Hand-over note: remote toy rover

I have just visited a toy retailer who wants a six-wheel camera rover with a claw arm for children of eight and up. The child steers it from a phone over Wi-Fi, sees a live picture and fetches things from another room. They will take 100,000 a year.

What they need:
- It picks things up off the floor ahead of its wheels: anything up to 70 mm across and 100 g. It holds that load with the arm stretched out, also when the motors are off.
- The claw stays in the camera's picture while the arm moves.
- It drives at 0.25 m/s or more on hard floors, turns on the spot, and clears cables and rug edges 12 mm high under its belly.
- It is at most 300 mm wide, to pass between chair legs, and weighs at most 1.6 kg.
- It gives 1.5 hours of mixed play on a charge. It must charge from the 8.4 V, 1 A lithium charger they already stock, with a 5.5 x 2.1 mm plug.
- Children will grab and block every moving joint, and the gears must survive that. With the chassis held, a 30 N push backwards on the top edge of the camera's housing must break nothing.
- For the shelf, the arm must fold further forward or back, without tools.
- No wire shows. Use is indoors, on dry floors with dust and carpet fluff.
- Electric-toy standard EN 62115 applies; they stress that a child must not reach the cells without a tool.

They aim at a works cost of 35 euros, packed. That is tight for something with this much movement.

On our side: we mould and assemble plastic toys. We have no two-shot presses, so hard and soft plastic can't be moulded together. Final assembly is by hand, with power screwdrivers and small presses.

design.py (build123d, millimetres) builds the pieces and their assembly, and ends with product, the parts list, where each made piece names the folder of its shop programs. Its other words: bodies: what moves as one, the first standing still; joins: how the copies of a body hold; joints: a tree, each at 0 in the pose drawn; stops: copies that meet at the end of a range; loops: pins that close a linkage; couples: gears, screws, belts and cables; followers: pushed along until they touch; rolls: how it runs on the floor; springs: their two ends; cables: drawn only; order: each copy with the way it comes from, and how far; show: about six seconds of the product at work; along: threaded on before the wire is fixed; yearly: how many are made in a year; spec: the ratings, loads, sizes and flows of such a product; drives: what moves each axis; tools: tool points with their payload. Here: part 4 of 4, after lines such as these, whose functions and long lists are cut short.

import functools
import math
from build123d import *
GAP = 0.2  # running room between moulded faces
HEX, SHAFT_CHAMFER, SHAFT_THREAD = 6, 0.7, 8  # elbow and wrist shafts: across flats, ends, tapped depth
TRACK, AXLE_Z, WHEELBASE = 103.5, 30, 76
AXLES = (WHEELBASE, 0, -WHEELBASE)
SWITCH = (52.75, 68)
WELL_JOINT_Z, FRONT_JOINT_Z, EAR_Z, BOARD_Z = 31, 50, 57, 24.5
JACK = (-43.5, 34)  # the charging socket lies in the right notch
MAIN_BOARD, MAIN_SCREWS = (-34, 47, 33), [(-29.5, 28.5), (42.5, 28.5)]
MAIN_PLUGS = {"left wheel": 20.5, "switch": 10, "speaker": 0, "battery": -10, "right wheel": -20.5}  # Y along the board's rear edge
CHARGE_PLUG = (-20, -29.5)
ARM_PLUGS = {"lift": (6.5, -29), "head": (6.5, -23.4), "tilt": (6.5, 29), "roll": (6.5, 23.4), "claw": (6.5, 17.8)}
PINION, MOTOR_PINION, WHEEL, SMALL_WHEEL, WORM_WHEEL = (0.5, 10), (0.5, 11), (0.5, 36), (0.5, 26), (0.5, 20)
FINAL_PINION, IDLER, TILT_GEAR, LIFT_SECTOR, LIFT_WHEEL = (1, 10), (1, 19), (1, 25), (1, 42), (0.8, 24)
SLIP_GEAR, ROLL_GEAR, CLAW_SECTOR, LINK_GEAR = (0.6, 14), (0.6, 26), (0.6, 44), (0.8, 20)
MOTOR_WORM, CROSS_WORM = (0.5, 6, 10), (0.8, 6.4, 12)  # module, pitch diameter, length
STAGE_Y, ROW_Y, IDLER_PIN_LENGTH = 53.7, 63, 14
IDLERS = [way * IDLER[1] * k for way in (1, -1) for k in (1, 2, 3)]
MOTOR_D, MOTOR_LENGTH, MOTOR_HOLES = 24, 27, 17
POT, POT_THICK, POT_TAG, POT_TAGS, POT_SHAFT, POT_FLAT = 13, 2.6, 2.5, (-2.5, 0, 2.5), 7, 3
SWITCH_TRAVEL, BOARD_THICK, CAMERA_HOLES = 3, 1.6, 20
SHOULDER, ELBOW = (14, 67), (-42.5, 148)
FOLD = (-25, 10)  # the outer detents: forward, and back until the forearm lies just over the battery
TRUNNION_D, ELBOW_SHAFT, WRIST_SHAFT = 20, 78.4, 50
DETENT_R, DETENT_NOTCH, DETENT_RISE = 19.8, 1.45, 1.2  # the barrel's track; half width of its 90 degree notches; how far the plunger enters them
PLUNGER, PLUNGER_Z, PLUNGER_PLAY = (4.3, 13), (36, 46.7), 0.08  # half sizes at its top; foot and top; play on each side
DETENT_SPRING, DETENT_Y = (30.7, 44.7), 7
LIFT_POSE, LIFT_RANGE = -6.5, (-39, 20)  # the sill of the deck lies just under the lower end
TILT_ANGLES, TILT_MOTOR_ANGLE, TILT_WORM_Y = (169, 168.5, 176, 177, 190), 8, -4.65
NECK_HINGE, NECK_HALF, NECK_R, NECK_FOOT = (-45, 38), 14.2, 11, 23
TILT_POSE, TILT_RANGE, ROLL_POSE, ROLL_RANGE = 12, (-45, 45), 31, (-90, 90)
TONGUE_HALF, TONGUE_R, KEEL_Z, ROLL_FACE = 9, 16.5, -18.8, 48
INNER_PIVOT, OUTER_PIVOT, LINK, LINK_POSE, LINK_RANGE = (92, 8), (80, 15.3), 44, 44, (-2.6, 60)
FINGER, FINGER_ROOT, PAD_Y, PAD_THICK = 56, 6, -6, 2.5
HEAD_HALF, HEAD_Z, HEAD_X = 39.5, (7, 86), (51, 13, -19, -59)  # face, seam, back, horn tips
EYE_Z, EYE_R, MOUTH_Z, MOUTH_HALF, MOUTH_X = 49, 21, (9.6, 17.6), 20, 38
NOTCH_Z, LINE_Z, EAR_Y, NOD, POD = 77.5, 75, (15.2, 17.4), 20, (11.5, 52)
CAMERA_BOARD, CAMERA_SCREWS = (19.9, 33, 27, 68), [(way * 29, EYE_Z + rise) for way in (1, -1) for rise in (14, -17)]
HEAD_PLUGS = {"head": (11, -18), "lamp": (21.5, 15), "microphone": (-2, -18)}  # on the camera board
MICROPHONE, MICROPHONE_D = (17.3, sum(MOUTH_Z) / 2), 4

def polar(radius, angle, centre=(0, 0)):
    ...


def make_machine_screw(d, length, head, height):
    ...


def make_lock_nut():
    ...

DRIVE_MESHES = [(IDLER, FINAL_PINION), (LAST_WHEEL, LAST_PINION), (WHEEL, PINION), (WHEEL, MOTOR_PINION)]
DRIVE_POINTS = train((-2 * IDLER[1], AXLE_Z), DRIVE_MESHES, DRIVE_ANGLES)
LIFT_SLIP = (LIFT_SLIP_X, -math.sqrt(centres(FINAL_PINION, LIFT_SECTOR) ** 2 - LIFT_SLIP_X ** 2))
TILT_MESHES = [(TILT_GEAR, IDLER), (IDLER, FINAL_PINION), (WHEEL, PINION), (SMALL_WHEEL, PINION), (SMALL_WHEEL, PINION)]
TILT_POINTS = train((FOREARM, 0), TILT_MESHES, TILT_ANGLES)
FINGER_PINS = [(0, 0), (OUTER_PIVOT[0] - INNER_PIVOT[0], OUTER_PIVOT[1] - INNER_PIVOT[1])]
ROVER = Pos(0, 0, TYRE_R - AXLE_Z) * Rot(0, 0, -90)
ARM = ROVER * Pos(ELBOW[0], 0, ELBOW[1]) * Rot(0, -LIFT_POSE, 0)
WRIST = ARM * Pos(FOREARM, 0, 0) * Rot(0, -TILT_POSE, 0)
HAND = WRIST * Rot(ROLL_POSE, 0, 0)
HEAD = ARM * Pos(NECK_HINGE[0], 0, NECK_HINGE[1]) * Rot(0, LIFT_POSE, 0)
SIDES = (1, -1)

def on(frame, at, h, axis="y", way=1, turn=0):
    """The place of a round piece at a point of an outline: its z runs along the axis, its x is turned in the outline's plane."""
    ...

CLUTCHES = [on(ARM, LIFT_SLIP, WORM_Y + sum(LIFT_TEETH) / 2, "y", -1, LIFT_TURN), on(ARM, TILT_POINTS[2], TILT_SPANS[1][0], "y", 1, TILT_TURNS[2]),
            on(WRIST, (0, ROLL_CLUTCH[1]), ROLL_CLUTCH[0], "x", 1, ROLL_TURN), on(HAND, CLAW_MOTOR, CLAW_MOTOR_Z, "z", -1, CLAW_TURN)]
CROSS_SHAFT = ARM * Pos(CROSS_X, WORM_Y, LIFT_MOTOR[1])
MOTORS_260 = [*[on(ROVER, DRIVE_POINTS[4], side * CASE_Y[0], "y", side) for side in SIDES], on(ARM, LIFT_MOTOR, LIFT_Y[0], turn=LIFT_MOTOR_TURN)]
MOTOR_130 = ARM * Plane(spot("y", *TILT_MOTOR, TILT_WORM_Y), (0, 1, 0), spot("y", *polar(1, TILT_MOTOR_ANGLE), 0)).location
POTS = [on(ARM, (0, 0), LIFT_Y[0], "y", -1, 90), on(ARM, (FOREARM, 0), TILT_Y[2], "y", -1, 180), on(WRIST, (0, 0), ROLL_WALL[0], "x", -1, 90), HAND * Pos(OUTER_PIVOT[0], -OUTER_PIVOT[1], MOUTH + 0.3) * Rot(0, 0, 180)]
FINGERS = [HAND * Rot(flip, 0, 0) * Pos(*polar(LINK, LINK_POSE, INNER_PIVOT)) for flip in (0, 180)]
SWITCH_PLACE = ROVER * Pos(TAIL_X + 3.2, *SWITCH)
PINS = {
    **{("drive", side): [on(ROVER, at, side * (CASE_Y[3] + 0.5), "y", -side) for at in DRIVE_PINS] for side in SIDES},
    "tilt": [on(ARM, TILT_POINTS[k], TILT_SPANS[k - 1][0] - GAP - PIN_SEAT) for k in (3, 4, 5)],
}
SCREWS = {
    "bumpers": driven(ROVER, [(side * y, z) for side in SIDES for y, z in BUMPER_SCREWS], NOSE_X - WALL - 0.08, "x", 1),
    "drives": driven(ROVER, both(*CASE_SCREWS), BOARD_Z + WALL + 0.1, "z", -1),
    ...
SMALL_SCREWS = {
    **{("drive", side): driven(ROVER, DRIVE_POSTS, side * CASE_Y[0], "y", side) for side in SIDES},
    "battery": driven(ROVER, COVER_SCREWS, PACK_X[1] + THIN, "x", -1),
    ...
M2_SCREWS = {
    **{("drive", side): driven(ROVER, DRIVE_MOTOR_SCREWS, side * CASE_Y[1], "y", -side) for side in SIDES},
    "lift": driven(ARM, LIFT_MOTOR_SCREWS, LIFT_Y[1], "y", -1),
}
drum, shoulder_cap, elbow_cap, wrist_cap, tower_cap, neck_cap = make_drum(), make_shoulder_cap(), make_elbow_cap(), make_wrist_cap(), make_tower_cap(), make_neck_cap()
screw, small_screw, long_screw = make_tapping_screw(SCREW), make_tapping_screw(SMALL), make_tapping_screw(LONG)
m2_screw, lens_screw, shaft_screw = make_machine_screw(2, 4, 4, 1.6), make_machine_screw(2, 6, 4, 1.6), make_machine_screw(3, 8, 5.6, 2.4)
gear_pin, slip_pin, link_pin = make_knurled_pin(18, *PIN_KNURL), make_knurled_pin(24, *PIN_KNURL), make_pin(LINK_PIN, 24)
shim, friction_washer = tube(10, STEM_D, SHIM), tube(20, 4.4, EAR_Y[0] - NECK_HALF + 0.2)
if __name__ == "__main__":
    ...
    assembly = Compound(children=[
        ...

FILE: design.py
        *[on(HEAD, (0, EYE_Z + way * CAMERA_HOLES / 2), CAMERA_BOARD[0], "x", -1) * lens_screw for way in SIDES],  # Lens screw
        *[on(HEAD, (0, 0), side * (NECK_HALF - 0.1), "y", side) * friction_washer for side in SIDES],  # Friction washer
        on(HEAD, (0, 0), EAR_Y[1]) * make_machine_screw(4, 40, 7, 4),  # Neck bolt-1
        on(HEAD, (0, 0), -EAR_Y[1], "y", -1) * make_lock_nut(),  # Neck nut-1
        *[on(HEAD, (0, 0), side * EAR_Y[1], "y", side) * neck_cap for side in SIDES],  # Neck cap
        *[place * gear_pin for group in PINS.values() for place in group],  # Gear pin
        *[place * screw for group in SCREWS.values() for place in group],  # Screw
        *[place * small_screw for group in SMALL_SCREWS.values() for place in group],  # Small screw
        *[place * m2_screw for group in M2_SCREWS.values() for place in group],  # M2 screw
    ])


# ======== The product

WHITE, DARK, GREY, BLACK, IVORY, BLUE = "#f1f1ed plastic", "#3b3b3d plastic", "#8e8e91 plastic", "#1d1d1e plastic", "#e9e4d2 plastic", "#2a8fe0 plastic"
ACETAL, NYLON = "acetal (POM)", "PA6-GF30"


def made(material, finish, *names, **more):
    return {name: {"folder": name.lower().replace(" ", "_"), "material": material, "finish": finish, **more} for name in names}


def sold(name, material, finish, grams, **more):
    return {"bought": name, "material": material, "finish": finish, "grams": grams, **more}


def tapped(d, pitch, starts, run):
    return [{"male": False, "d": d, "pitch": pitch, "from": list(at), "to": [at[0], at[1], at[2] + run]} for at in starts]


MOTOR_260_NAME, MOTOR_130_NAME = "brushed DC motor RC-260 7.2 V 4 W 8000 rpm with knurled shaft and suppression capacitor", "brushed DC motor FA-130 7.2 V 1.5 W 8000 rpm with knurled shaft and suppression capacitor"
GEARMOTOR_NAME, POT_NAME, SWITCH_NAME = "DC gear motor N20 380:1 6 V 0.6 W with suppression capacitor", "hollow-shaft rotary potentiometer 10k 13 mm", "slide switch SPDT 6 A 30 V"
PIECES = {
    **made("ABS", WHITE, "Deck", "Well", "Left bumper", "Right bumper", "Battery tray", "Battery cover", "Left strut", "Right strut", "Left strut lid", "Right strut lid", "Upper forearm", "Lower forearm",
           "Upper wrist", "Lower wrist", "Upper palm", "Lower palm", "Finger", "Face", "Head shell"),
    **made("ABS", DARK, "Tub", "Drum", "Shoulder cap", "Switch knob", "Speaker clamp", "Barrel", "Wrist cap", "Lobe cap", "Forearm inset", "Left neck", "Right neck", "Head back",
           "Left drive case", "Left drive lid", "Right drive case", "Right drive lid", "Left tilt frame", "Right tilt frame"),
    **made("TPE", "#3b3b3d rubber", "Elbow cap", "Tower cap", "Neck cap"),
    **made(NYLON, DARK, "Left lift frame", "Right lift frame", "Slip pinion", "Slip gear", "Final gear", "Middle gear", "Small compound gear"),
    **made("ABS", GREY, "Rim"),
    **made("ABS", BLACK, "Bezel"),
    **made("PC", BLUE, "Light ring", "Mouth window"),
    **made("TPE", "black rubber", "Tyre"),
    **made("rubber NR", "black rubber", "Finger pad"),
    **made(ACETAL, BLACK, "Left inner link", "Right inner link", "Outer link", "Driven link"),
    **made(ACETAL, IVORY, "Axle bush", "Axle gear", "Idler gear", "Tilt worm wheel", "Tilt gear", "Lift sector", "Cross wheel", "Slip hub", "Lift slip wheel", "Roll spigot",
           "Compound gear", "Tilt slip wheel", "Detent plunger"),
    **made("brass C360", "brass", "Motor pinion", "Motor worm", "Cross worm"),
    **made("cold-heading steel C10C", "zinc steel", "Axle", "Finger pin"),
    **made("free-cutting steel 11SMnPb30", "zinc steel", "Wrist shaft"),
    **made("free-cutting steel 11SMnPb30", "zinc steel", "Elbow shaft", threads=[*tapped(3, 0.5, [(0, 0, ELBOW_SHAFT / 2)], -SHAFT_THREAD), *tapped(3, 0.5, [(0, 0, -ELBOW_SHAFT / 2)], SHAFT_THREAD)]),
    **made("spring steel", "steel", "Lift clutch spring", "Tilt clutch spring", "Light clutch spring", "Detent spring"),
    **made("FR4", "green", "Main board", "Camera board", "Lamp board"),
    "Motor 260": sold(MOTOR_260_NAME, "steel", "zinc steel", 19, threads=tapped(2, 0.4, [(way * MOTOR_HOLES / 2, 0, 0) for way in SIDES], -3.5)),
    "Motor 260 rotor": sold(MOTOR_260_NAME, "steel", "copper", 10),
    "Motor 130": sold(MOTOR_130_NAME, "steel", "zinc steel", 11),
    "Motor 130 rotor": sold(MOTOR_130_NAME, "steel", "copper", 6),
    "Gearmotor": sold(GEARMOTOR_NAME, "steel", "zinc steel", 9),
    "Gearmotor shaft": sold(GEARMOTOR_NAME, "steel", "steel", 1),
    # the potentiometers come with their leads soldered on; at this number their maker moulds the rotor's bore to order, as a hexagon or with a flat
    "Potentiometer": sold(POT_NAME, "PA6", BLACK, 0.7),
    "Hexagon wiper": sold(POT_NAME, "PA6", IVORY, 0.2),
    "Flatted wiper": sold(POT_NAME, "PA6", IVORY, 0.2),
    "Power switch": sold(SWITCH_NAME, "steel", "zinc steel", 1.5),
    "Switch slider": sold(SWITCH_NAME, "PA6", BLACK, 0.1),
    "Battery pack": sold("lithium-ion battery pack 2S 18650 7.4 V 2 Ah 6 A with balancing protection board and thermistor", "PVC", BLUE, 96),
    "Pack foam": sold("double-sided adhesive foam pad 30 x 14 x 4", "foam", "black rubber", 0.2),
    "Charging socket": {"bought": "JACK 5.5x2.1"},
    "Socket nut": sold("panel nut M8 x 1, 10 across flats", "brass", "nickel", 0.6, threads=tapped(8, 1, [(0, 0, 0)], 2)),
    "Speaker": sold("speaker 28 mm 8 ohm 1 W", "steel", "zinc steel", 7),
    "Microphone": sold("electret microphone capsule 4 x 1.5 mm 3 V", "aluminium", "aluminium", 0.1),
    "Camera": sold("camera module OV2640 3.3 V with M12 lens and 24-way flexible cable", "PC", BLACK, 6, threads=tapped(2, 0.4, [(way * CAMERA_HOLES / 2, 0, 0) for way in SIDES], 5)),
    "Shim washer": sold("shim washer DIN 988 5 x 10 x 0.5", "spring steel", "steel", 0.23),
    "E-clip": {"bought": "DIN6799 4"},
    "Friction washer": sold("rubber washer 4.4 x 20 x 1.2", "rubber NBR", "black rubber", 0.4),
    "Idler pin": {"bought": "ISO2338 3x14"},
    "Tilt dowel": {"bought": "ISO2338 3x35"},
    "Shoulder shaft": {"bought": "ISO2338 5x100"},
    "Gear pin": sold("hardened knurled gearbox pin 2 x 18", "hardened shaft steel", "steel", 0.44),
    "Slip pin": sold("hardened knurled gearbox pin 2 x 24", "hardened shaft steel", "steel", 0.6),
    "Cross shaft": sold("knurled gearbox shaft 2 x 27", "steel", "steel", 0.7),
    "Link pin": {"bought": "ISO2338 2.5x24"},
    "Screw": {"bought": "TAPPING 2.6x8"},
    "Long screw": {"bought": "TAPPING 2.6x12"},
    "Small screw": {"bought": "TAPPING 2.2x6.5"},
    "M2 screw": {"bought": "ISO7045 M2x4"},  # these and the shaft screws also get thread-locking compound, which no join lists
    "Shaft screw": {"bought": "ISO7045 M3x8"},
    "Lens screw": {"bought": "ISO7045 M2x6"},
    "Neck bolt": {"bought": "ISO4762 M4x40"},
    "Neck nut": {"bought": "ISO10511 M4"},
}


def point(frame, *at):
    return [round(v, 3) + 0.0 for v in (frame * Pos(*at)).position]


def heading(frame, *direction):
    return [round(v, 6) + 0.0 for v in ((frame * Pos(*direction)).position - frame.position).normalized()]


def copies(name, *numbers):
    return [f"{name}-{n}" for n in numbers]


def numbered(name, groups):
    """The copies of a fastener, by the group that they belong to."""
    count = iter(range(1, 200))
    return {key: [f"{name}-{next(count)}" for _ in places] for key, places in groups.items()}


GEAR_PINS, FIXING, SMALL_FIXING, M2_FIXING = numbered("Gear pin", PINS), numbered("Screw", SCREWS), numbered("Small screw", SMALL_SCREWS), numbered("M2 screw", M2_SCREWS)
X, Y, Z, BACK, RIGHT, DOWN = (1, 0, 0), (0, 1, 0), (0, 0, 1), (-1, 0, 0), (0, -1, 0), (0, 0, -1)
BODIES, JOINTS, COUPLES, JOINS = {"chassis": []}, [], [], []


def hinge(name, parent, frame, at, axis, members, **more):
    """A body, and the hinge of the same name that it turns on."""
    BODIES[name] = members
    JOINTS.append({"name": name, "type": "hinge", "on": parent, "moves": name, "at": point(frame, *at), "axis": heading(frame, *axis), **more})


def mesh(follower, driver, ratio, *between):
    COUPLES.append({"follows": follower, "drive": driver, "ratio": ratio, "between": list(between)})


def join(how, host, *guests):
    JOINS.extend([guest, host, how] for guest in guests)


def from_pose(limits, pose):
    return [limit - pose for limit in limits]


def clutch(k):
    """Hub, wheel, spring, washer and clip of the lift, tilt, roll or claw clutch."""
    # They stand as one body; greased, the wheel starts to climb its dogs at 2.0, 0.62, 0.23 and 0.38 N m on the axis, and jumps at a fifth more
    parts = [("Slip pinion-1", "Lift slip wheel-1", "Lift clutch spring-1"), ("Slip pinion-2", "Tilt slip wheel-1", "Tilt clutch spring-1"),
             ("Slip hub-1", "Slip gear-1", "Light clutch spring-1"), ("Slip hub-2", "Slip gear-2", "Light clutch spring-2")]
    return [*parts[k], f"Shim washer-{k + 1}", f"E-clip-{k + 1}"]


# ---- Wheels: the middle one of each side is the axis; idlers turn the other two
for k, side in enumerate(("left", "right")):
    y, name = SIDES[k] * ROW_Y, side.capitalize()
    wheels = [f"{side} front wheel", f"{side} drive", f"{side} rear wheel"]
    for n, (wheel, x) in enumerate(zip(wheels, AXLES), 3 * k + 1):
        hinge(wheel, "chassis", ROVER, (x, y, AXLE_Z), Y, [f"{piece}-{n}" for piece in ("Tyre", "Rim", "Axle", "Axle gear")])
        join("press", f"Axle-{n}", f"Rim-{n}", f"Axle gear-{n}")
    for n, x in enumerate(IDLERS, 6 * k + 1):
        hinge(f"idler {n}", "chassis", ROVER, (x, y, AXLE_Z), Y, [f"Idler gear-{n}"])
    for first, end in ((6 * k + 1, 0), (6 * k + 4, 2)):
        row = [(wheels[1], f"Axle gear-{3 * k + 2}"), *[(f"idler {n}", f"Idler gear-{n}") for n in range(first, first + 3)], (wheels[end], f"Axle gear-{3 * k + 1 + end}")]
        for (driver, a), (follower, b) in zip(row, row[1:]):
            mesh(follower, driver, -1, b, a)
    row = [(f"idler {6 * k + 5}", f"Idler gear-{6 * k + 5}"), (f"{side} third stage", f"Final gear-{k + 1}"), (f"{side} second stage", f"Middle gear-{k + 1}"),
           (f"{side} first stage", f"Compound gear-{k + 1}"), (f"{side} rotor", f"Motor pinion-{k + 1}")]
    for (driver, a), (follower, b), at, (large, small) in zip(row, row[1:], DRIVE_POINTS[1:], DRIVE_MESHES):
        hinge(follower, "chassis", ROVER, (at[0], y, at[1]), Y, [b])
        mesh(follower, driver, -large[1] / small[1], b, a)
    BODIES[f"{side} rotor"].append(f"Motor 260 rotor-{k + 1}")
    join("press", f"Motor 260 rotor-{k + 1}", f"Motor pinion-{k + 1}")
    join("press", f"{name} drive case-1", *GEAR_PINS["drive", SIDES[k]], *copies("Idler pin", *range(6 * k + 1, 6 * k + 7)))

BODIES["switch"] = ["Switch slider-1", "Switch knob-1"]
JOINTS.append({"name": "switch", "type": "slide", "on": "chassis", "moves": "switch", "at": point(SWITCH_PLACE, 0, 0, 0), "axis": [0, 0, 1], "range": [-SWITCH_TRAVEL, 0], "holds_by": ["Switch slider-1", "Power switch-1"]})
join("glue", "Switch slider-1", "Switch knob-1")
join("glue", "Deck-1", "Power switch-1")
join("snap", "Battery tray-1", "Battery cover-1")
join("glue", "Pack foam-1", "Battery tray-1", "Battery pack-1")

# ---- Shoulder, folded by hand from detent to detent for storage; the controller's ranges hold in the drawn one
hinge("shoulder", "chassis", ROVER, (SHOULDER[0], 0, SHOULDER[1]), RIGHT,
      ["Left strut-1", "Right strut-1", "Left strut lid-1", "Right strut lid-1", "Barrel-1", "Elbow shaft-1", "Lift sector-1", "Hexagon wiper-1", *copies("Shaft screw", 1, 2), *copies("Elbow cap", 1, 2), *copies("Long screw", 1, 2, 3, 4)],
      range=list(FOLD), holds_by=["Detent plunger-1", "Barrel-1"])
for n, strut in enumerate(("Left strut-1", "Right strut-1"), 1):
    join("press", strut, f"Elbow cap-{n}")
BODIES["detent"] = ["Detent plunger-1"]
JOINTS.append({"name": "detent", "type": "slide", "on": "chassis", "moves": "detent", "at": point(ROVER, SHOULDER[0], 0, PLUNGER_Z[1]), "axis": [0, 0, 1], "range": [-DETENT_RISE - GAP, 0]})

# ---- Lift: the forearm's pinion walks round the sector on the elbow shaft
hinge("lift", "shoulder", ARM, (0, 0, 0), RIGHT,
      ["Lower forearm-1", "Upper forearm-1", "Forearm inset-1", "Right lift frame-1", "Left lift frame-1", "Right tilt frame-1", "Left tilt frame-1", "Left neck-1", "Right neck-1", "Motor 260-3", "Motor 130-1",
       *copies("Potentiometer", 1, 2), *copies("Slip pin", 1, 2), "Tilt dowel-1", *GEAR_PINS["tilt"], *FIXING["forearm"], *FIXING["lift feet"], *FIXING["neck"], *SMALL_FIXING["lift"], *SMALL_FIXING["tilt"], *M2_FIXING["lift"]],
      range=from_pose(LIFT_RANGE, LIFT_POSE))
hinge("lift clutch", "lift", ARM, (LIFT_SLIP[0], 0, LIFT_SLIP[1]), RIGHT, clutch(0))
hinge("cross shaft", "lift", CROSS_SHAFT, (0, 0, 0), Z, ["Cross shaft-1", "Cross wheel-1", "Cross worm-1"])
hinge("lift rotor", "lift", MOTORS_260[2], (0, 0, 0), Z, ["Motor 260 rotor-3", "Motor worm-1"])
mesh("lift clutch", "lift", LIFT_SECTOR[1] / FINAL_PINION[1], "Slip pinion-1", "Lift sector-1")
mesh("cross shaft", "lift clutch", LIFT_WHEEL[1], "Cross worm-1", "Lift slip wheel-1")
mesh("lift rotor", "cross shaft", -WORM_WHEEL[1], "Motor worm-1", "Cross wheel-1")
join("press", "Cross shaft-1", "Cross wheel-1", "Cross worm-1")

join("press", "Motor 260 rotor-3", "Motor worm-1")
join("press", "Right lift frame-1", "Slip pin-1")
join("glue", "Upper forearm-1", "Forearm inset-1")
join("press", "Elbow shaft-1", "Lift sector-1")

# ---- Wrist tilt
hinge("wrist tilt", "lift", WRIST, (0, 0, 0), RIGHT,
      ["Lower wrist-1", "Upper wrist-1", "Wrist shaft-1", "Tilt gear-1", "Hexagon wiper-2", "Gearmotor-1", "Potentiometer-3", *copies("Wrist cap", 1, 2), *copies("Tower cap", 1, 2), *SMALL_FIXING["wrist"]],
      range=from_pose(TILT_RANGE, TILT_POSE))
TILT_TRAIN = [("wrist tilt", ["Tilt gear-1"]), ("tilt idler", ["Idler gear-13"]), ("tilt clutch", clutch(1)), ("tilt third stage", ["Small compound gear-1"]),
              ("tilt second stage", ["Small compound gear-2"]), ("tilt worm wheel", ["Tilt worm wheel-1"])]
for (driver, a), (follower, b), at, (large, small) in zip(TILT_TRAIN, TILT_TRAIN[1:], TILT_POINTS[1:], TILT_MESHES):
    hinge(follower, "lift", ARM, (at[0], 0, at[1]), RIGHT, b)
    mesh(follower, driver, -large[1] / small[1], b[0], a[len(a) > 1])
hinge("tilt rotor", "lift", MOTOR_130, (0, 0, 0), DOWN, ["Motor 130 rotor-1", "Motor worm-2"])
mesh("tilt rotor", "tilt worm wheel", -WORM_WHEEL[1], "Motor worm-2", "Tilt worm wheel-1")
join("press", "Motor 130 rotor-1", "Motor worm-2")
join("press", "Right tilt frame-1", "Slip pin-2", "Tilt dowel-1", *GEAR_PINS["tilt"])
join("press", "Wrist shaft-1", *copies("Wrist cap", 1, 2))
join("press", "Upper wrist-1", *copies("Tower cap", 1, 2))

# ---- Wrist roll
hinge("wrist roll", "wrist tilt", HAND, (ROLL_FACE, 0, 0), X,
      ["Upper palm-1", "Lower palm-1", "Roll spigot-1", "Flatted wiper-1", "Gearmotor-2", "Potentiometer-4", "Tower cap-3", "Lobe cap-1", *copies("Link pin", 1, 2, 3, 4), *SMALL_FIXING["palm"]],
      range=from_pose(ROLL_RANGE, ROLL_POSE))
hinge("roll clutch", "wrist tilt", CLUTCHES[2], (0, 0, 0), Z, [*clutch(2), "Gearmotor shaft-1"])
mesh("roll clutch", "wrist roll", -ROLL_GEAR[1] / SLIP_GEAR[1], "Slip gear-1", "Roll spigot-1")
join("glue", "Lower palm-1", "Lobe cap-1")
join("press", "Upper palm-1", "Tower cap-3")
join("press", "Lower palm-1", *copies("Link pin", 1, 2, 3, 4))

# ---- Claw: two parallelograms whose inner links are geared together
hinge("claw", "wrist roll", HAND, (OUTER_PIVOT[0], -OUTER_PIVOT[1], 0), DOWN, ["Driven link-1", "Finger pin-4", "Flatted wiper-2"], range=from_pose(LINK_RANGE, LINK_POSE))
hinge("right finger", "claw", FINGERS[1], (*FINGER_PINS[1], 0), Z, ["Finger-2", "Finger pad-2"])
hinge("right inner link", "wrist roll", HAND, (INNER_PIVOT[0], -INNER_PIVOT[1], 0), Z, ["Right inner link-1", "Finger pin-3"])
hinge("left inner link", "wrist roll", HAND, (*INNER_PIVOT, 0), Z, ["Left inner link-1", "Finger pin-1"])
hinge("left finger", "left inner link", FINGERS[0], (0, 0, 0), Z, ["Finger-1", "Finger pad-1"])
hinge("left outer link", "wrist roll", HAND, (*OUTER_PIVOT, 0), Z, ["Outer link-1", "Finger pin-2"])
hinge("claw clutch", "wrist roll", CLUTCHES[3], (0, 0, 0), Z, [*clutch(3), "Gearmotor shaft-2"])
mesh("left inner link", "right inner link", -1, "Left inner link-1", "Right inner link-1")
mesh("claw clutch", "claw", -CLAW_SECTOR[1] / SLIP_GEAR[1], "Slip gear-2", "Driven link-1")
for k, link in enumerate(("Left inner link-1", "Outer link-1", "Right inner link-1", "Driven link-1")):
    join("press", link, f"Finger pin-{k + 1}")
for n in (1, 2):
    join("glue", f"Finger-{n}", f"Finger pad-{n}")
    join("press", f"Gearmotor shaft-{n}", f"Slip hub-{n}")

# ---- Neck, set by hand
hinge("neck", "lift", HEAD, (0, 0, 0), RIGHT,
      ["Face-1", "Head shell-1", "Head back-1", "Bezel-1", "Light ring-1", "Mouth window-1", "Microphone-1", "Lamp board-1", "Camera board-1", "Camera-1", "Neck bolt-1", "Neck nut-1", *copies("Friction washer", 1, 2), *copies("Neck cap", 1, 2),
       *FIXING["head"], *FIXING["head back"], *SMALL_FIXING["camera board"], *SMALL_FIXING["bezel"], *SMALL_FIXING["lamp board"], *copies("Lens screw", 1, 2)],
      range=[-NOD, NOD], holds_by=["Friction washer-1", "Left neck-1"])
join("glue", "Face-1", "Mouth window-1", "Microphone-1")
join("press", "Head back-1", *copies("Neck cap", 1, 2))


# ---- Order of assembly. The leads are laid in before each shell closes; their crimps pass spigot, trunnions and neck bare, then go into their housings,
# which are plugged in while the top hangs over the tub; no step lists this
def fit(what, frame=None, direction=None, travel=30, **more):
    return {"put": [what] if isinstance(what, str) else what, **({"from": heading(frame, *direction), "travel": travel} if frame else {}), **more}


def group(name, *steps):
    return {"group": name, "steps": list(steps)}


def each_side(left, right, frame, travel=30):
    return [fit(left, frame, Y, travel), fit(right, frame, RIGHT, travel)]


def clutch_steps(k):
    *stack, clip = clutch(k)[1:]
    return [*[fit(part, CLUTCHES[k], Z, 20) for part in stack], fit(clip, CLUTCHES[k], BACK, 8)]


def drive_steps(k):
    """A side's gearbox; its wheels are pressed on against an anvil under the axles' open ends, before it goes into the tub."""
    name, out, inward, axles, idlers = ("Left", "Right")[k], (0, SIDES[k], 0), (0, -SIDES[k], 0), range(3 * k + 1, 3 * k + 4), range(6 * k + 1, 6 * k + 7)
    return [
        *[group(f"axle {n}", fit(f"Axle-{n}"), fit(f"Axle gear-{n}", ROVER, inward, 20)) for n in axles],
        *[group(f"wheel {n}", fit(f"Rim-{n}"), fit(f"Tyre-{n}", ROVER, inward, 55)) for n in axles],
        group(f"{name} motor", fit([f"Motor 260-{k + 1}", f"Motor 260 rotor-{k + 1}"]), fit(f"{name} drive lid-1", ROVER, out), fit(M2_FIXING["drive", SIDES[k]], ROVER, out, 12), fit(f"Motor pinion-{k + 1}", ROVER, out, 15)),
        group(f"{name} drive", fit(f"{name} drive case-1"), fit([*GEAR_PINS["drive", SIDES[k]], *copies("Idler pin", *idlers)], ROVER, inward), *[fit(f"@axle {n}", ROVER, inward, 75) for n in axles],
              *[fit(f"Idler gear-{n}", ROVER, inward) for n in idlers], *[fit(f"{gear} gear-{k + 1}", ROVER, inward) for gear in ("Final", "Middle", "Compound")],
              fit(f"@{name} motor", ROVER, inward), fit(SMALL_FIXING["drive", SIDES[k]], ROVER, inward, 12), fit(copies("Axle bush", *axles), ROVER, out, 60), fit([f"@wheel {n}" for n in axles], ROVER, out, 50))]


def finger_steps(k, inner, outer):
    frame, behind = FINGERS[k], (*polar(-1, LINK_POSE), 0)
    return group(f"finger {k + 1}", fit(f"Finger-{k + 1}"), fit(f"Finger pad-{k + 1}", frame, RIGHT, 12), fit(inner, frame, behind, 20), fit(outer, frame, behind, 20), fit(copies("Finger pin", 2 * k + 1, 2 * k + 2), HAND, Z, 22))


ORDER = [
    finger_steps(0, "Left inner link-1", "Outer link-1"),
    finger_steps(1, "Right inner link-1", "Driven link-1"),
    group("hand", fit("Upper palm-1"), fit(["Gearmotor-2", "Gearmotor shaft-2"], HAND, DOWN, 40), fit(["Potentiometer-4", "Flatted wiper-2"], HAND, DOWN), fit("Slip hub-2", HAND, DOWN), clutch_steps(3)[0],
          fit("@finger 2", HAND, DOWN, 40), fit("@finger 1", HAND, DOWN, 40), *clutch_steps(3)[1:], fit(copies("Link pin", 1, 2, 3, 4), HAND, DOWN), fit("Roll spigot-1", HAND, DOWN, 35),
          fit("Lower palm-1", HAND, DOWN), fit(SMALL_FIXING["palm"], HAND, DOWN), fit("Tower cap-3", HAND, Z, 10), fit("Lobe cap-1", HAND, DOWN, 10), fit(["Potentiometer-3", "Flatted wiper-1"], HAND, BACK, 10)),
    group("roll motor", fit(["Gearmotor-1", "Gearmotor shaft-1"]), fit("Slip hub-1", WRIST, X, 15), *clutch_steps(2)),
    group("wrist", fit("Lower wrist-1"), fit("@roll motor", WRIST, Z), fit("@hand", WRIST, Z, 50), fit("Wrist shaft-1", WRIST, Z, 15), fit("Upper wrist-1", WRIST, Z), fit(SMALL_FIXING["wrist"][:2], WRIST, Z),
          fit(SMALL_FIXING["wrist"][2:], WRIST, DOWN), fit(copies("Tower cap", 1, 2), WRIST, Z, 10), fit("Tilt gear-1", WRIST, RIGHT, 20), fit(["Potentiometer-2", "Hexagon wiper-2"], WRIST, Y, 20)),
    group("tilt motor", fit(["Motor 130-1", "Motor 130 rotor-1"]), fit("Motor worm-2", MOTOR_130, Z, 15)),
    group("tilt drive", fit("Right tilt frame-1"), fit([*GEAR_PINS["tilt"], "Slip pin-2", "Tilt dowel-1"], ARM, Y), fit("Idler gear-13", ARM, Y, 35), fit(clutch(1)[0], ARM, Y), clutch_steps(1)[0], fit("Small compound gear-1", ARM, Y), *clutch_steps(1)[1:],
          *[fit(part, ARM, Y) for part in ("Tilt worm wheel-1", "@tilt motor", "Small compound gear-2")], fit("@wrist", ARM, Y, 60), fit("Left tilt frame-1", ARM, Y, 35), fit(SMALL_FIXING["tilt"], ARM, Y, 20)),
    group("lift clutch", fit(clutch(0)[0]), *clutch_steps(0)),
    group("cross shaft", fit("Cross shaft-1"), fit("Cross wheel-1", ARM, Z, 15), fit("Cross worm-1", ARM, DOWN, 20)),
    group("elbow shaft", fit("Lift sector-1"), fit("Elbow shaft-1", ARM, RIGHT, 55)),
    group("lift drive", fit("Right lift frame-1"), fit(["Motor 260-3", "Motor 260 rotor-3"], ARM, RIGHT, 15), fit(M2_FIXING["lift"], ARM, Y), *[fit(part, ARM, Y) for part in ("Slip pin-1", "@lift clutch")], fit("@elbow shaft", ARM, Y, 55), fit("@cross shaft", ARM, Y),
          fit("Motor worm-1", ARM, Y, 15, lead=math.pi * MOTOR_WORM[0], at=point(MOTORS_260[2], 0, 0, 0)), fit("Left lift frame-1", ARM, Y, 40), fit(SMALL_FIXING["lift"], ARM, Y, 15),
          fit(["Potentiometer-1", "Hexagon wiper-1"], ARM, RIGHT, 35)),
    group("forearm cover", fit("Upper forearm-1"), fit("Forearm inset-1", ARM, Z, 10), fit("Left neck-1", ARM, Z, 10), fit("Right neck-1", ARM, Z, 10), fit(FIXING["neck"], ARM, DOWN)),
    group("lamp", fit("Bezel-1"), fit("Light ring-1", HEAD, BACK, 15), fit("Lamp board-1", HEAD, BACK, 15), fit(SMALL_FIXING["lamp board"], HEAD, BACK, 12)),
    group("camera", fit("Camera board-1"), fit("Camera-1", HEAD, X, 10), fit(copies("Lens screw", 1, 2), HEAD, BACK, 10)),
    group("back of the head", fit("Head shell-1"), fit("Head back-1", HEAD, BACK, 50), fit(FIXING["head back"], HEAD, X, 40)),
    group("face", fit("Face-1"), fit("Mouth window-1", HEAD, X, 20), fit("Microphone-1", HEAD, BACK, 30), fit("@lamp", HEAD, BACK, 40), fit(SMALL_FIXING["bezel"], HEAD, BACK, 35), fit("@camera", HEAD, BACK, 40), fit(SMALL_FIXING["camera board"], HEAD, BACK, 15)),
    group("arm", fit("Lower forearm-1"), fit("@lift drive", ARM, Z, 50), fit(FIXING["lift feet"], ARM, DOWN, 15), fit("@tilt drive", ARM, Z, 50), fit("@forearm cover", ARM, Z, 40), fit(FIXING["forearm"], ARM, DOWN),
          *each_side("Wrist cap-1", "Wrist cap-2", ARM, 15), fit("Left strut lid-1", ARM, Y), fit("Left strut-1", ARM, Y), fit("Barrel-1", ARM, RIGHT, 50), fit(copies("Long screw", 1, 2), ARM, Y, 35),
          fit("Right strut lid-1", ARM, RIGHT), fit("Right strut-1", ARM, RIGHT), fit(copies("Long screw", 3, 4), ARM, RIGHT, 35), *each_side("Shaft screw-1", "Shaft screw-2", ARM, 15), *each_side("Elbow cap-1", "Elbow cap-2", ARM, 10),
          *each_side("Friction washer-1", "Friction washer-2", ARM, 10), fit("@back of the head", HEAD, Z, 40), fit("Neck bolt-1", HEAD, Y, 50), fit("Neck nut-1", HEAD, RIGHT, 10), *each_side("Neck cap-1", "Neck cap-2", HEAD, 10),
          fit("@face", HEAD, X, 30), fit(FIXING["head"], HEAD, BACK, 90), fit("Shoulder shaft-1", ROVER, Y, 100)),
    group("battery", fit("Battery tray-1"), *[fit(part, ROVER, BACK) for part in ("Pack foam-1", "Battery pack-1", "Battery cover-1")], fit(SMALL_FIXING["battery"], ROVER, X)),
    group("top", fit("Deck-1"), fit(["Power switch-1", "Switch slider-1"], ROVER, X, 12), fit("Switch knob-1", ROVER, BACK, 10), fit("@battery", ROVER, BACK, 20), fit(FIXING["tray"], ROVER, X, 15), fit("Well-1", ROVER, DOWN, 70),
          fit(FIXING["well"], ROVER, DOWN), fit(copies("Detent spring", 1, 2), ROVER, Z), fit("Detent plunger-1", ROVER, Z), fit("@arm", ROVER, Z, 60), fit(copies("Shoulder cap", 1, 2), ROVER, Z), fit(FIXING["shoulder"], ROVER, DOWN, 40)),
    *drive_steps(0), *drive_steps(1),
    fit("Tub-1"), fit("Charging socket-1", ROVER, BACK, 20), fit("Socket nut-1", ROVER, X, 12), fit(["Left bumper-1", "Right bumper-1"], ROVER, X, 15), fit(FIXING["bumpers"], ROVER, BACK, 12), fit("Speaker-1", ROVER, Z), fit("Speaker clamp-1", ROVER, Z), fit(FIXING["speaker"], ROVER, Z),
    fit("Main board-1", ROVER, Z), fit(FIXING["main board"], ROVER, Z), fit(["@Left drive", "@Right drive"], ROVER, Z, 50), fit(FIXING["drives"], ROVER, Z),
    fit(copies("Drum", 1, 2), ROVER, Z, 55), fit(FIXING["drums"], ROVER, DOWN, 40), fit("@top", ROVER, Z, 60), fit(FIXING["tub"], ROVER, DOWN),
]

# ---- Cables
FRAMES = {"chassis": ROVER, "shoulder": ROVER, "lift": ARM, "wrist tilt": WRIST, "wrist roll": HAND, "neck": HEAD}


def tangents(stops):
    runs = [(b - a).normalized() for (_, a), (_, b) in zip(stops, stops[1:])]
    return [(before + after).normalized() for before, after in zip(runs[:1] + runs, runs + runs[-1:])]


def course(body, *points):
    """A stretch of a cable's way, given in the frame of the body that carries it."""
    return [(body, Vector(point(FRAMES[body], *at))) for at in points]


def beside(stops, aside, turn=0):
    """A way that keeps its distance from another, at an angle round it."""
    across, (u, v), moved = Vector(1, 0.1, 0.1), polar(aside, turn), []
    for (body, at), along in zip(stops, tangents(stops)):
        across = (across - along * across.dot(along)).normalized()
        moved.append((body, at + across * u + along.cross(across) * v))
    return moved


def lead(d, colour, stops):
    return {"d": d, "finish": f"{colour} plastic", "through": [[body, point(Location(), *at), heading(Location(), *along)] for (body, at), along in zip(stops, tangents(stops))]}


def twin(d, stops, ends=([], []), second="black"):
    """A red lead and a second one side by side; each may run on to an end of its own."""
    return [lead(d, colour, beside(stops, d / 2, turn) + end) for colour, turn, end in zip(("red", second), (0, 180), ends)]


def into_plug(name, *pins):
    """The ends of two leads in a 10 A plug on the main board's rear edge."""
    return [course("chassis", *[(MAIN_BOARD[0] + x, MAIN_PLUGS[name] + y, 30) for x in (-4, 6)]) for y in pins]


def arm_leads(plug, loop, climb, way, ends, onward=()):
    """Five cores in a bundle, from their pins round a loop under the well and up the strut on that side; the last three go onward, and each has its own end."""
    x, y = ARM_PLUGS[plug]
    side = math.copysign(1, y)
    shared = [stop for body, points in (("chassis", LOOPS[loop]), ("shoulder", CLIMBS[climb])) for stop in course(body, *[(a, side * b, c) for a, b, c in points])] + way
    cores = [beside([*shared, *onward], (BUNDLE - CORE) / 2, 72 * k)[:len(shared) if k < 2 else None] for k in range(5)]
    pitch, entry = (1.5, 5.5) if plug == "head" else (2, 7)
    pins = [course("chassis", *[(x + side * pitch * (2 - k) - back, y, BOARD_Z + rise) for back, rise in ((0, entry), (1.5, 11.5 - 0.5 * side * (k - 2)))]) for k in range(5)]
    return [lead(CORE, colour, pin + core + end) for colour, pin, core, end in zip(("red", "black", "brown", "blue", "grey"), pins, cores, ends)]


def pot_tags(body, k):
    return [[(body, Vector(point(POTS[k], POT / 2 + POT_TAG, y, POT_THICK / 2)))] for y in POT_TAGS]


# The arm's leads are five loose AWG 28 cores each. Their loops, and those of pack and switch, let the top stand 60 mm above the tub while it is plugged in.
CORE, BUNDLE = 0.85, 2.3
LOOPS = [[(-3, 28, 38), (-14, 30, 39), (-18, 38, 36), (-13, 46, 34), (2, 46, 35), (10, 39, 33.5), (12.2, 27.5, 37)],
         [(-3, 23, 39), (-16, 26, 38), (-23, 36, 34), (-14, 47, 31), (3, 47.8, 32), (13, 40, 33), (14.1, 30.2, 37)],
         [(-3, 17.5, 39), (-18, 21, 38.5), (-25, 34, 38), (-16, 47, 39), (6, 49.5, 39), (16.5, 42, 35), (17, 30, 37)]]
CLIMBS = [[(11.1, 23.5, 49.8), (8, 25, 64), (4, 24, 84), (-14, 24, 113), (-33, 24, 132), (-45.5, 23.5, 141)],
          [(13, 25.5, 49.5), (20, 27.5, 66), (9.5, 24.3, 84), (-10, 24, 113), (-29, 24, 134), (-39, 24, 140)],
          [(14.9, 24, 48), (20, 24, 65), (13, 23.8, 84), (-6, 24, 113), (-25.5, 24, 134.5), (-35.5, 23.7, 143)]]
CABLES = [
    # the pack to J1, and the power switch to J2: AWG 20
    *twin(1.8, course("chassis", (-83.8, 0, 61), (-73, 0, 63), (-62, -6, 74), (-56, -23, 78), (-54, -31, 64), (-59, -15, 50), (-59, -9, 38), (-47, -9, 30)), into_plug("battery", 2, -2)),
    *twin(1.8, course("chassis", (-81.4, *SWITCH), (-70, 49, 68), (-56, 34, 72), (-49, 9, 76), (-48, -4, 64), (-54, 4, 50), (-55, 12, 38), (-47, 12, 30)), into_plug("switch", 2, -2), "red"),
    # the charging socket to J11
    *twin(1.2, course("chassis", (-77.9, *JACK), (-75, -42, 30), (-70, -39, 24), (-58, -35, 21), (-44, -32, 25), (-35, -31, 36), (-27, -30, 38)),
          [course("chassis", (CHARGE_PLUG[0] + x - 1.5, CHARGE_PLUG[1], 36.5 + x / 2), (CHARGE_PLUG[0] + x, CHARGE_PLUG[1], BOARD_Z + 7)) for x in (-1.25, 1.25)]),
    # J3 and J4 to the tags of the wheel motors
    *[lead(1.2, "red", course("chassis", (-34, side * 21.5, 28.6), (-42, side * 21, 28.8), (-51, side * 20.8, 29.6), (-59.4, side * 23, 30.6))) for side in SIDES],
    *[lead(1.2, "black", course("chassis", (-34, side * 19.5, 28.6), (-43, side * 19, 30.5), (-53, side * 19, 39), (-59.4, side * 23, 48.6))) for side in SIDES],
    # J5 to the speaker
    *twin(0.9, course("chassis", (-34, 0, 27.9), (-38.3, 1.9, 28.6), (-44.7, 4.5, 27.4), (-50.8, 6.8, 23.6), (-54, 8, 21))),
    # J6, through the right trunnion, to the lift's motor and potentiometer
    *arm_leads("lift", 0, 0, course("lift", (-6, -19, 1), (-4, -14, 6.5)),
               [course("lift", (-8, -16.5, 14.5), (-17.5, -17.2, 18), (-21, -21, 18), (-23, -32, 18), (-26.8, -36, 16.5), (-33, -35.7, 14.5)),
                course("lift", (-8, -16, 13), (-18, -17, 16), (-20, -21, 16), (-20, -33.1, 16), (-22, -36.3, 9), (-26.9, -35.7, -2.5)), *pot_tags("lift", 0)], course("lift", (-1, -12, 11.5))),
    # J7, up the neck, to the camera board: 5 V, ground, serial data and speech
    *arm_leads("head", 1, 2, course("lift", (5, -18, 3.5), (7, -10, 9.5), (5.9, -4, 15), (-1.5, 0, 20), (-17, 0, 18), (-27, 0, 22), (-32, 0, 35), (-37, 0, 48)) + course("neck", (-2.4, -3, 21), (-1, -7.5, 28), (5, -10.5, 31.4)),
               [course("neck", (13.7, 2 * (2 - k) - HEAD_PLUGS["head"][0], EYE_Z + HEAD_PLUGS["head"][1])) for k in range(5)]),
    # J8, through the left trunnion, to the tilt's motor, and along the left frame to its potentiometer
    *arm_leads("tilt", 0, 0, course("lift", (-6, 19, 1.5), (-1, 15.5, 8), (13, 16.2, 11), (28, 15, 11), (40, 13.5, 13)),
               [*[course("lift", (44, 10 + y, 13), (48, 4 + y, 15), (54, y - 2, 18), (61.3, TILT_WORM_Y + 3 * y, 18.2)) for y in (0.7, -0.7)], *pot_tags("lift", 1)],
               course("lift", (48.2, 13.6, 15.9), (60, 13.4, 18.2), (85, 13.4, 20), (97, 13, 17), (108, 13, 12), (122, 13, 12), (137, 13.3, 10), (145, 13.3, 4))),
    # J9, behind the guard ribs and through a slack bow into the wrist, to the roll's motor and potentiometer
    *arm_leads("roll", 1, 1, course("lift", (-5, 18, -3), (-7, 15, 4.5), (-1, 15, 13), (14, 16, 15), (30, 14.5, 14), (46, 10, 16.9), (60, 8.3, 18.5), (85, 8, 20), (97, 7, 19), (107, 7, 12), (121, 6.5, 12.5), (126, 7.5, 10),
                                    (132.3, 12, -1.6), (138, 12.7, -3.7)) + course("wrist tilt", (-10.5, 9.1, 1.6)),
               [course("wrist tilt", (-6, 5, 0), (-3, 4, -9), (-1.5, 4.3, -12)), course("wrist tilt", (-6, 3, 0), (-3, -2, -8), (-1.5, -4.3, -12)), *pot_tags("wrist tilt", 2)], course("wrist tilt", (-2.7, 3, 5), (10, 2.5, 12))),
    # J10, the same way and through the hollow spigot, to the claw's motor and potentiometer
    *arm_leads("claw", 2, 2, course("lift", (5, 17.3, 2.4), (9.9, 14, 9.1), (21, 13, 15), (33, 14.1, 16.7), (46, 12.5, 17.7), (60, 11, 18.2), (85, 11, 20), (97, 10, 19), (107, 10, 12), (121, 10, 12.5), (127, 11, 9), (134, 13, 1.5), (141, 13, -0.5))
               + course("wrist tilt", (-10.7, 8.5, 4), (-1, 0.5, 8.1), (9.5, 0.4, 7), (20, 0, 0.5)) + course("wrist roll", (52, 0, 0), (62, -2, 3), (67, -9, 7)),
               [course("wrist roll", (63, -17, 6.5), (58, -24, 7), (56, -27, 15), (58, -27, 23), (61, -25, 25), (63.8, -23.3, 25.3)),
                course("wrist roll", (64, -17, 4), (58, -25, 5), (56, -29, 14), (58, -29, 24), (63, -30, 26), (69.6, -29.6, 25.3)), *pot_tags("wrist roll", 3)]),
    # camera board to the lamp board
    *twin(0.8, course("neck", (15.8, -21.5, 64), (13, -17.3, 71.3), (14.1, -10.4, 76.8), (23.9, 5.6, 76.7), (32.3, 13.6, 70.4), (38.5, 14.9, 63.9))),
    # camera board to the microphone
    *twin(0.7, course("neck", (15.8, 2, 31), (16.8, 4.8, 26.6), (19.5, 8.8, 21.2), (26.1, 13.5, 16.5), (34.6, *MICROPHONE))),
    # the camera's flat cable
    lead(0.3, "orange", course("neck", (22.2, -8, 49), (27.2, -28.8, 47.2), (23.4, -34.4, 47.3), (18.9, -32.6, 49))),
]

product = {
    "name": "Six-wheel camera rover with claw arm",
    "yearly": 100000,
    "pieces": PIECES,
    "bodies": BODIES,
    "joins": JOINS,
    "joints": JOINTS,
    "couples": COUPLES,
    "loops": [{"between": [f"{side} finger", link], "at": point(frame, *pin, 0), "axis": heading(HAND, *Z)} for side, link, frame, pin in (("left", "left outer link", FINGERS[0], FINGER_PINS[1]), ("right", "right inner link", FINGERS[1], FINGER_PINS[0]))],
    "followers": [{"joint": "detent", "between": ["Detent plunger-1", "Barrel-1"], "toward": 1}],
    "springs": [{"copy": f"Detent spring-{n}", **{end: [body, point(ROVER, SHOULDER[0], side * DETENT_Y, z)] for end, body, z in zip(("from", "to"), ("chassis", "detent"), DETENT_SPRING)}} for n, side in enumerate(SIDES, 1)],
    "stops": [*[{"joint": "shoulder", "at": at, "between": ["Left strut-1", "Well-1"]} for at in FOLD], *[{"joint": "switch", "at": at, "between": ["Switch slider-1", "Power switch-1"]} for at in (-SWITCH_TRAVEL, 0)],
              {"joint": "neck", "at": -NOD, "between": ["Face-1", "Left neck-1"]}, {"joint": "neck", "at": NOD, "between": ["Head back-1", "Left neck-1"]}],
    "rolls": {"along": heading(ROVER, *X), "wheels": [[name, members[0]] for name, members in BODIES.items() if members and members[0].startswith("Tyre")]},
    "drives": [
        {"joint": "left drive", "by": ["Motor 260-1", "Motor 260 rotor-1"], "rated": 0.3, "peak": 0.6, "speed": 600},
        {"joint": "right drive", "by": ["Motor 260-2", "Motor 260 rotor-2"], "rated": 0.3, "peak": 0.6, "speed": 600},
        {"joint": "lift", "by": ["Motor 260-3", "Motor 260 rotor-3"], "rated": 1.5, "peak": 2, "speed": 24},
        {"joint": "wrist tilt", "by": ["Motor 130-1", "Motor 130 rotor-1"], "rated": 0.4, "peak": 0.6, "speed": 40},
        {"joint": "wrist roll", "by": ["Gearmotor-1", "Gearmotor shaft-1"], "rated": 0.15, "peak": 0.22, "speed": 60},
        {"joint": "claw", "by": ["Gearmotor-2", "Gearmotor shaft-2"], "rated": 0.2, "peak": 0.3, "speed": 35}],
    "tools": [{"on": "Upper palm-1", "at": point(HAND, INNER_PIVOT[0] + LINK + FINGER / 2, 0, 0), "payload_kg": 0.1}],
    # Rails: 7.4 V, 5 A from the protected pack through J1, a resettable fuse and the power switch on J2 (10 A plugs), which cuts every drive;
    #   5 V, 2 A from the main board's step-down converter, for the head and the amplifier; 3.3 V from a regulator on the main board and one on the camera board.
    # Charging: a plug-in 8.4 V, 1 A lithium charger feeds the socket, J11, a fuse and a diode; the pack stays shut in, and its own board watches cells and temperature.
    # Bridges (DRV8833, 1.5 A each; 2 A plugs), and the currents at which their sense resistors chop: U1 left wheels J3 1.33 A and wrist tilt J8 0.29 A;
    #   U2 right wheels J4 1.33 A and lift J6 0.74 A; U3 wrist roll J9 and claw J10 0.29 A each, pulsed down to 6 V: 4.3 A with all six stalled.
    # Plugs: JST PH at the drives; the head's lead J7 is JST ZH (1 A), the charger's J11 JST EH, the speaker's J5 and the microphone's Molex PicoBlade, so that none of these fits another socket.
    # The controller U6 reads the wheel currents, the bridges' fault line and each arm axis's potentiometer, and switches a stalled motor off after a second.
    # Each arm axis has two cores for its motor and three for its potentiometer. Worms and gearing hold the arm: there are no brakes.
    # The head lead J7 carries 5 V, serial data and speech; camera, lamp and microphone plug into the camera board, the speaker into J5.
    "cables": CABLES,
    "order": ORDER,
    "show": [
        {"move": {"roll": 120, "wrist roll": -ROLL_POSE, "claw": 12}, "seconds": 1.3},
        {"move": {"lift": -24, "wrist tilt": 4, "neck": 8}, "seconds": 1.2},
        {"move": {"claw": -36}, "seconds": 0.9},
        {"move": {"lift": 24, "wrist tilt": -28, "neck": -12}, "seconds": 1.4},
        {"move": {"wrist roll": 55, "roll": 0}, "seconds": 1.1},
        {"move": {"lift": 0, "wrist tilt": 0, "wrist roll": 0, "claw": 0, "neck": 0}, "seconds": 1.1}],
    "spec": {"grams": 1450, "volts": 7.4, "run_hours": 1.5, "loads": [{"on": "Head shell-1", "newtons": 30, "way": heading(HEAD, *BACK), "at": point(HEAD, HEAD_X[1] - 5, 0, HEAD_Z[1])}]},
}
